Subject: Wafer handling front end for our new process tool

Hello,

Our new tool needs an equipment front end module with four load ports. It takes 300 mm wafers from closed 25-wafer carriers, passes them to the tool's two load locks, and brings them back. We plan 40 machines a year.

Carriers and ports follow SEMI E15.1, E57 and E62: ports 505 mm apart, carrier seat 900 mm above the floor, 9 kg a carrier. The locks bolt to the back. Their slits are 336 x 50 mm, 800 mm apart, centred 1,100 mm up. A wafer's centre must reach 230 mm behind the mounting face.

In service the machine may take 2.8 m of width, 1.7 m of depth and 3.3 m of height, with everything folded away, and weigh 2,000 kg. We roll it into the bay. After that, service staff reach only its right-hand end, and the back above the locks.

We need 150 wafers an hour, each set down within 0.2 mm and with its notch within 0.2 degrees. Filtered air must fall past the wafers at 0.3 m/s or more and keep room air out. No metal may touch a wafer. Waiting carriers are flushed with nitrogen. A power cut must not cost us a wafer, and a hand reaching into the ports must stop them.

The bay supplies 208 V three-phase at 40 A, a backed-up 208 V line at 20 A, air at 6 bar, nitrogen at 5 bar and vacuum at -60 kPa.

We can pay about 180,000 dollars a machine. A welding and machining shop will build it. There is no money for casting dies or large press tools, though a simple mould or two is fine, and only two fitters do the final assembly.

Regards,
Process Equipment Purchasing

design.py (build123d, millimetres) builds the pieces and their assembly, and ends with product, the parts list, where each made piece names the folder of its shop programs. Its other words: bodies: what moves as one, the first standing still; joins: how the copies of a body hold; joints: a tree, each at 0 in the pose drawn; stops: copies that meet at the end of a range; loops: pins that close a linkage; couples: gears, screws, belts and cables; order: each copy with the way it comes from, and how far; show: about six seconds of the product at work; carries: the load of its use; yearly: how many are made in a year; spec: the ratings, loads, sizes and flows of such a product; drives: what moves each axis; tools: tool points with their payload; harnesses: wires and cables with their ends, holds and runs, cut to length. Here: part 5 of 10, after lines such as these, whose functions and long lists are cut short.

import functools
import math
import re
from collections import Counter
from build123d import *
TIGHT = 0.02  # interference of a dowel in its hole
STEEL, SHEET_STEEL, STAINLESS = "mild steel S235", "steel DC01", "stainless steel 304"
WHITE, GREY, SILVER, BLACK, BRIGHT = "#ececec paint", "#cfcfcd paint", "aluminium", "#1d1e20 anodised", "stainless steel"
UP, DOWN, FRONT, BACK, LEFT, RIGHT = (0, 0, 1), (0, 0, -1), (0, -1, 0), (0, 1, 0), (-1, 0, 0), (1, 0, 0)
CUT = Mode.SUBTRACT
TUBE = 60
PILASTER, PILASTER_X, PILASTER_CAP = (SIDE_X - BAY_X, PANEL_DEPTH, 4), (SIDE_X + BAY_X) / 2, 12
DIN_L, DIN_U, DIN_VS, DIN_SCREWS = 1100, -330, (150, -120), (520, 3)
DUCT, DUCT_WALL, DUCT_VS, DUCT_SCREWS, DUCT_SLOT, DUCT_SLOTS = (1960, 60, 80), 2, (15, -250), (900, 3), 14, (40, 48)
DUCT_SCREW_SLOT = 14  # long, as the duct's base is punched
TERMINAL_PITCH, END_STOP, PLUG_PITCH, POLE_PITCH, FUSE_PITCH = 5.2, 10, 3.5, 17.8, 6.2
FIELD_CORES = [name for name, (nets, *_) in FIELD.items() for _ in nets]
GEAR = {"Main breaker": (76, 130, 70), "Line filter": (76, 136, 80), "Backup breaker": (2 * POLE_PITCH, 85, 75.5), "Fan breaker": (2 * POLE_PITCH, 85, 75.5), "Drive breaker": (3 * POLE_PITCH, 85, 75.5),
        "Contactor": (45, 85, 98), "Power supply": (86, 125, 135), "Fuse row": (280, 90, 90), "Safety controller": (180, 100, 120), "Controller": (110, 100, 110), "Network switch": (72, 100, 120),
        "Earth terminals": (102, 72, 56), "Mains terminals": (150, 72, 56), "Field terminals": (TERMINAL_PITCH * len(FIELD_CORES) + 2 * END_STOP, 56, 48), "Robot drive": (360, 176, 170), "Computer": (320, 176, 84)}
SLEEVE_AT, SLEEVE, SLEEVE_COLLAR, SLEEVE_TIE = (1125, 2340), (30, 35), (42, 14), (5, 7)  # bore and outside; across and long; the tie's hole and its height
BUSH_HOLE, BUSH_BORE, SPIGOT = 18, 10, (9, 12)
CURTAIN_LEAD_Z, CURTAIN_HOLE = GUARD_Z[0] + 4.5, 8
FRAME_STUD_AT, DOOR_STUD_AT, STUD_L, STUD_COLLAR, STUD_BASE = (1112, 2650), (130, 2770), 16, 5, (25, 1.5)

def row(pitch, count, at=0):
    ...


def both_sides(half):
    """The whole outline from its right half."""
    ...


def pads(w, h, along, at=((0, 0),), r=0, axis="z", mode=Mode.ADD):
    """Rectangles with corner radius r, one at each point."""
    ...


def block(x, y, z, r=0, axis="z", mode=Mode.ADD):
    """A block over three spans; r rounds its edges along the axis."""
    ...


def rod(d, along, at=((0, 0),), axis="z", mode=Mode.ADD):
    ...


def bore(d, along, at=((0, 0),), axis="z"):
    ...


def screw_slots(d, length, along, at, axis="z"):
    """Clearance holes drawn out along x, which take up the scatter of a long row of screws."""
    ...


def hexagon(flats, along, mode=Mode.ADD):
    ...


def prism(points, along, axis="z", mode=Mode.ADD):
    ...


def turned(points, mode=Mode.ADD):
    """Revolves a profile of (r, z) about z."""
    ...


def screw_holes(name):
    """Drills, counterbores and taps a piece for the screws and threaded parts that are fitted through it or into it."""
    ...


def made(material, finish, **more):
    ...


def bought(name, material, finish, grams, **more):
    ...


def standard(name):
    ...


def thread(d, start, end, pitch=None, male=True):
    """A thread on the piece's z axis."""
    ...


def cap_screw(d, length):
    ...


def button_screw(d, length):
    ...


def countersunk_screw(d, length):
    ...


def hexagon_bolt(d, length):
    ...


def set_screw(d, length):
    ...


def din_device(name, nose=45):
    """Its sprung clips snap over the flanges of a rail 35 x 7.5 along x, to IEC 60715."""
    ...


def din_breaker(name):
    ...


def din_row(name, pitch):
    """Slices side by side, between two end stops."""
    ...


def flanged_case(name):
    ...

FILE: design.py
@bought("mounting rail 35 x 7.5, 1100 long", "steel", "zinc steel", 300)
def make_mounting_rail():
    with BuildPart() as piece:
        prism(both_sides([(13.5, 0), (13.5, 6.5), (17.5, 6.5), (17.5, 7.5), (12.5, 7.5), (12.5, 1)]), DIN_L, "x")
        screw_holes("Mounting rail")
    return piece.part


@bought("slotted wiring duct 60 x 80, 1960 long", "PVC", "grey plastic", 1000)
def make_wiring_duct():
    # A bead along its fingers' tips holds the cover
    with BuildPart() as piece:
        length, half, depth = DUCT[0], DUCT[1] / 2, DUCT[2]
        prism(both_sides([(half, 0), (half, depth - 3), (half + 0.6, depth - 3), (half, depth), (half - DUCT_WALL, depth), (half - DUCT_WALL, DUCT_WALL)]), length, "x")
        pads(DUCT_SLOT, 2 * DUCT[1], (10, depth), [(u, 0) for u in row(*DUCT_SLOTS)], mode=CUT)
        screw_slots(5, DUCT_SCREW_SLOT, (0, DUCT_WALL), [(u, 0) for u in row(*DUCT_SCREWS)])
    return piece.part


@bought("snap-on cover for wiring duct 60, 1960 long", "PVC", "grey plastic", 300)
def make_duct_cover():
    with BuildPart() as piece:
        half = DUCT[1] / 2
        prism(both_sides([(half + 0.7, 0), (half + 0.7, -3), (half, -3), (half + 0.7, -6), (half + 2, -6), (half + 2, 1.5)]), DUCT[0], "x")
    return piece.part


@bought("moulded-case breaker 3-pole 40 A, lockable isolator, with undervoltage trip 24 V", "PA6-GF30 V0", "dark grey plastic", 900)
def make_main_breaker():
    with BuildPart() as piece:
        flanged_case("Main breaker")
        block(14, (0, 24), (0, GEAR["Main breaker"][2] + 20), r=3)
    return piece.part


@bought("line filter three-phase 40 A 208 V", "steel", "zinc steel", 1500)
def make_line_filter():
    with BuildPart() as piece:
        flanged_case("Line filter")
    return piece.part


@bought("circuit breaker 2-pole C20 400 V, lockable", "PA6-GF30 V0", "light grey plastic", 136)
def make_backup_breaker():
    with BuildPart() as piece:
        din_breaker("Backup breaker")
    return piece.part


@bought("circuit breaker 2-pole C6 400 V", "PA6-GF30 V0", "light grey plastic", 136)
def make_fan_breaker():
    with BuildPart() as piece:
        din_breaker("Fan breaker")
    return piece.part


@bought("circuit breaker 3-pole C10 400 V", "PA6-GF30 V0", "light grey plastic", 204)
def make_drive_breaker():
    with BuildPart() as piece:
        din_breaker("Drive breaker")
    return piece.part


@bought("contactor 3-pole 25 A with mirror contact, coil 24 V DC with suppressor", "PA6-GF30 V0", "grey plastic", 420)
def make_contactor():
    with BuildPart() as piece:
        din_device("Contactor")
    return piece.part


@bought("safety controller 24 V, 24 inputs, 12 outputs, 4 relay contacts", "PA6-GF30 V0", "yellow plastic", 900)
def make_safety_controller():
    with BuildPart() as piece:
        din_device("Safety controller", 80)
    return piece.part


@bought("rail power supply 24 V 20 A 480 W", "aluminium", SILVER, 1300)
def make_power_supply():
    with BuildPart() as piece:
        din_device("Power supply", 110)
    return piece.part


@bought("row of 19 electronic fuses 24 V, 2 to 6 A, with two feeds and return clamps", "PA6 V0", "green plastic", 1100)
def make_fuse_row():
    with BuildPart() as piece:
        din_row("Fuse row", 2 * FUSE_PITCH)
    return piece.part


@bought("PLC CPU, 14 in, 10 out, five RS-485 ports, 110 wide, 24 V", "PC V0", "dark grey plastic", 520)
def make_controller():
    with BuildPart() as piece:
        din_device("Controller", 80)
    return piece.part


@bought("rail Ethernet switch 24 V, seven ports, four of them with power", "aluminium", "blue paint", 600)
def make_network_switch():
    with BuildPart() as piece:
        din_device("Network switch", 90)
    return piece.part


@bought("row of 8 earth terminals 10 mm2 that clamp the rail, with end stops", "PA6 V0", "#9ab82c plastic", 330)
def make_earth_terminals():
    with BuildPart() as piece:
        din_row("Earth terminals", 10)
    return piece.part


@bought("row of rail terminals 10 and 2.5 mm2 with bridges and end stops", "PA6 V0", "grey plastic", 300)
def make_mains_terminals():
    with BuildPart() as piece:
        din_row("Mains terminals", 10)
    return piece.part


@bought(f"row of {len(FIELD_CORES)} rail terminals 2.5 mm2 with end stops", "PA6 V0", "grey plastic", 760)
def make_field_terminals():
    with BuildPart() as piece:
        din_row("Field terminals", TERMINAL_PITCH)
    return piece.part


@bought("five-axis servo drive with safe torque off and dynamic brake, 208 V, 1.5 kW, 360 x 200 x 170", "steel", "dark grey paint", 6200)
def make_robot_drive():
    # Without power its relays short the windings, which stops the track within about 100 mm
    with BuildPart() as piece:
        flanged_case("Robot drive")
    return piece.part


@bought("fanless industrial computer, four serial ports, 24 V 60 W", "aluminium", "black paint", 3800)
def make_computer():
    with BuildPart() as piece:
        _, h, depth = GEAR["Computer"]
        flanged_case("Computer")
        pads(5, h - 6, (depth, depth + 14), [(u, 0) for u in row(20, 16)])
    return piece.part


def earth_stud():
    """A ring terminal lies between collar and nut."""
    rod(6, (0, STUD_L))
    hexagon(13, (0, STUD_COLLAR))
    hexagon(10, (STUD_COLLAR + 1, STUD_COLLAR + 7))


@bought("earth stud M6 to screw in, with toothed washers and nut", "brass", "brass", 14, threads=thread(6, 0, -8))
def make_frame_earth_stud():
    with BuildPart() as piece:
        earth_stud()
        rod(6, (-8, 0))
    return piece.part


@bought("earth stud M6 on a weld base, with toothed washers and nut", STEEL, "copper", 18)
def make_door_earth_stud():
    with BuildPart() as piece:
        earth_stud()
        rod(STUD_BASE[0], (0, STUD_BASE[1]))
    return piece.part


@made("acetal (POM)", "black plastic")
def make_cable_sleeve():
    # Leads a pilaster's cables through the post behind it; a tie passes the hole in its collar
    with BuildPart() as piece:
        (inner, outer), collar, top, end = (d / 2 for d in SLEEVE), SLEEVE_COLLAR[0] / 2, SLEEVE_COLLAR[1], -TUBE - PILASTER[2]
        outer += 4 * TIGHT
        turned([(inner + 1, end), (outer - 0.5, end), (outer, end + 2), (outer, 0), (collar, 0), (collar, top), (inner + 2, top), (inner, top - 2), (inner, end + 1)])
        bore(SLEEVE_TIE[0], (0, collar), [(0, SLEEVE_TIE[1])], "x")
    return piece.part


@bought("rubber grommet to push into an 18 mm hole, 18 x 10", "rubber EPDM", "black rubber", 2)
def make_grommet():
    with BuildPart() as piece:
        inner, outer = BUSH_BORE / 2, BUSH_HOLE / 2 + 0.2
        turned([(inner + 1.5, -7), (outer - 1, -7), (outer, -5), (outer, 0), (outer + 2, 0), (outer + 2, 2), (inner + 1.5, 2), (inner, 0), (inner, -4)])
    return piece.part


@bought("flush rubber grommet to push into an 8 mm hole, 8 x 6", "rubber EPDM", "black rubber", 0.2)
def make_curtain_grommet():
    with BuildPart() as piece:
        inner, outer, wall = CURTAIN_HOLE / 2 - 1, CURTAIN_HOLE / 2 + 0.15, PILASTER[2]
        turned([(inner + 0.5, -wall - 2), (outer - 0.3, -wall - 2), (outer + 0.4, -wall), (outer, -wall), (outer, 0), (inner, 0), (inner, -wall)])
    return piece.part


# ---- Screws ----


@standard("ISO7380 M10x40")
def make_button_screw_m10x40():
    with BuildPart() as piece:
        button_screw(10, 40)
    return piece.part


@standard("ISO7380 M3x10")
def make_button_screw_m3x10():
    with BuildPart() as piece:
        button_screw(3, 10)
    return piece.part


@standard("ISO7380 M3x8")
def make_button_screw_m3x8():
    with BuildPart() as piece:
        button_screw(3, 8)
    return piece.part


@standard("ISO7380 M4x10")
def make_button_screw_m4x10():
    with BuildPart() as piece:
        button_screw(4, 10)
    return piece.part


@standard("ISO7380 M4x16")
def make_button_screw_m4x16():
    with BuildPart() as piece:
        button_screw(4, 16)
    return piece.part


@standard("ISO7380 M4x6")
def make_button_screw_m4x6():
    with BuildPart() as piece:
        button_screw(4, 6)
    return piece.part


@standard("ISO7380 M4x8")
def make_button_screw_m4x8():
    with BuildPart() as piece:
        button_screw(4, 8)
    return piece.part


@standard("ISO7380 M5x10")
def make_button_screw_m5x10():
    with BuildPart() as piece:
        button_screw(5, 10)
    return piece.part


@standard("ISO7380 M5x12")
def make_button_screw_m5x12():
    with BuildPart() as piece:
        button_screw(5, 12)
    return piece.part


@standard("ISO7380 M5x16")
def make_button_screw_m5x16():
    with BuildPart() as piece:
        button_screw(5, 16)
    return piece.part


@standard("ISO7380 M6x16")
def make_button_screw_m6x16():
    with BuildPart() as piece:
        button_screw(6, 16)
    return piece.part


@standard("ISO4762 M3x12")
def make_cap_screw_m3x12():
    with BuildPart() as piece:
        cap_screw(3, 12)
    return piece.part


@standard("ISO4762 M3x16")
def make_cap_screw_m3x16():
    with BuildPart() as piece:
        cap_screw(3, 16)
    return piece.part


@standard("ISO4762 M3x30")
def make_cap_screw_m3x30():
    with BuildPart() as piece:
        cap_screw(3, 30)
    return piece.part


@standard("ISO4762 M3x35")
def make_cap_screw_m3x35():
    with BuildPart() as piece:
        cap_screw(3, 35)
    return piece.part


@standard("ISO4762 M4x10")
def make_cap_screw_m4x10():
    with BuildPart() as piece:
        cap_screw(4, 10)
    return piece.part


@standard("ISO4762 M4x16")
def make_cap_screw_m4x16():
    with BuildPart() as piece:
        cap_screw(4, 16)
    return piece.part


@standard("ISO4762 M4x20")
def make_cap_screw_m4x20():
    with BuildPart() as piece:
        cap_screw(4, 20)
    return piece.part


@standard("ISO4762 M4x25")
def make_cap_screw_m4x25():
    with BuildPart() as piece:
        cap_screw(4, 25)
    return piece.part


@standard("ISO4762 M4x30")
def make_cap_screw_m4x30():
    with BuildPart() as piece:
        cap_screw(4, 30)
    return piece.part


@standard("ISO4762 M4x45")
def make_cap_screw_m4x45():
    with BuildPart() as piece:
        cap_screw(4, 45)
    return piece.part


@standard("ISO4762 M4x60")
def make_cap_screw_m4x60():
    with BuildPart() as piece:
        cap_screw(4, 60)
    return piece.part


@standard("ISO4762 M4x65")
def make_cap_screw_m4x65():
    with BuildPart() as piece:
        cap_screw(4, 65)
    return piece.part


@standard("ISO4762 M5x10")
def make_cap_screw_m5x10():
    with BuildPart() as piece:
        cap_screw(5, 10)
    return piece.part


@standard("ISO4762 M5x16")
def make_cap_screw_m5x16():
    with BuildPart() as piece:
        cap_screw(5, 16)
    return piece.part


@standard("ISO4762 M5x20")
def make_cap_screw_m5x20():
    with BuildPart() as piece:
        cap_screw(5, 20)
    return piece.part


@standard("ISO4762 M5x25")
def make_cap_screw_m5x25():
    with BuildPart() as piece:
        cap_screw(5, 25)
    return piece.part


@standard("ISO4762 M5x35")
def make_cap_screw_m5x35():
    with BuildPart() as piece:
        cap_screw(5, 35)
    return piece.part


@standard("ISO4762 M5x45")
def make_cap_screw_m5x45():
    with BuildPart() as piece:
        cap_screw(5, 45)
    return piece.part


@standard("ISO4762 M6x20")
def make_cap_screw_m6x20():
    with BuildPart() as piece:
        cap_screw(6, 20)
    return piece.part


@standard("ISO4762 M6x25")
def make_cap_screw_m6x25():
    with BuildPart() as piece:
        cap_screw(6, 25)
    return piece.part


@standard("ISO4762 M8x20")
def make_cap_screw_m8x20():
    with BuildPart() as piece:
        cap_screw(8, 20)
    return piece.part


@standard("ISO4762 M8x25")
def make_cap_screw_m8x25():
    with BuildPart() as piece:
        cap_screw(8, 25)
    return piece.part


@standard("ISO4762 M8x30")
def make_cap_screw_m8x30():
    with BuildPart() as piece:
        cap_screw(8, 30)
    return piece.part


@standard("ISO10642 M4x16")
def make_countersunk_screw_m4x16():
    with BuildPart() as piece:
        countersunk_screw(4, 16)
    return piece.part


@standard("ISO10642 M5x16")
def make_countersunk_screw_m5x16():
    with BuildPart() as piece:
        countersunk_screw(5, 16)
    return piece.part


@standard("ISO4017 M10x18")
def make_hexagon_bolt_m10x18():
    with BuildPart() as piece:
        hexagon_bolt(10, 18)
    return piece.part


@standard("ISO4017 M10x55")
def make_hexagon_bolt_m10x55():
    with BuildPart() as piece:
        hexagon_bolt(10, 55)
    return piece.part


@standard("ISO4026 M3x4")
def make_set_screw_m3x4():
    with BuildPart() as piece:
        set_screw(3, 4)
    return piece.part


@standard("ISO4026 M3x6")
def make_set_screw_m3x6():
    with BuildPart() as piece:
        set_screw(3, 6)
    return piece.part


@standard("ISO4026 M4x6")
def make_set_screw_m4x6():
    with BuildPart() as piece:
        set_screw(4, 6)
    return piece.part


# ---- Fitting: a Unit is a sub-assembly with its own datum. What is put on it gets its place, body, step, joins and screw holes
COPIES, BODY_OF, JOINS, JOINTS, STOPS, LOOPS, COUPLES, DRIVES = {}, {}, [], [], [], [], [], []
HERE, APPROACH = Location(), 150


def facing(at, z, x=None):
    """A place whose z axis, and x axis if given, point these ways."""
    return Plane(at, z_dir=z, x_dir=x or (BACK if abs(z[0]) == 1 else RIGHT)).location


def point_in(place, point):
    return tuple(round(v, 4) + 0.0 for v in (place * Pos(*point)).position)


def way_in(place, way):
    return tuple(round(v, 6) + 0.0 for v in (place * Pos(*way)).position - place.position)


def piece_of(copy):
    return copy.rpartition("-")[0]


def place_of(copy):
    return COPIES[piece_of(copy)][int(copy.rpartition("-")[2]) - 1]


def several(things):
    return list(things) if isinstance(things, (list, tuple)) else [things]


def level(points, at, axis="z"):
    """Points across an axis, in space at that coordinate."""
    return [{"x": (at, u, v), "y": (u, at, v), "z": (u, v, at)}[axis] for u, v in points]
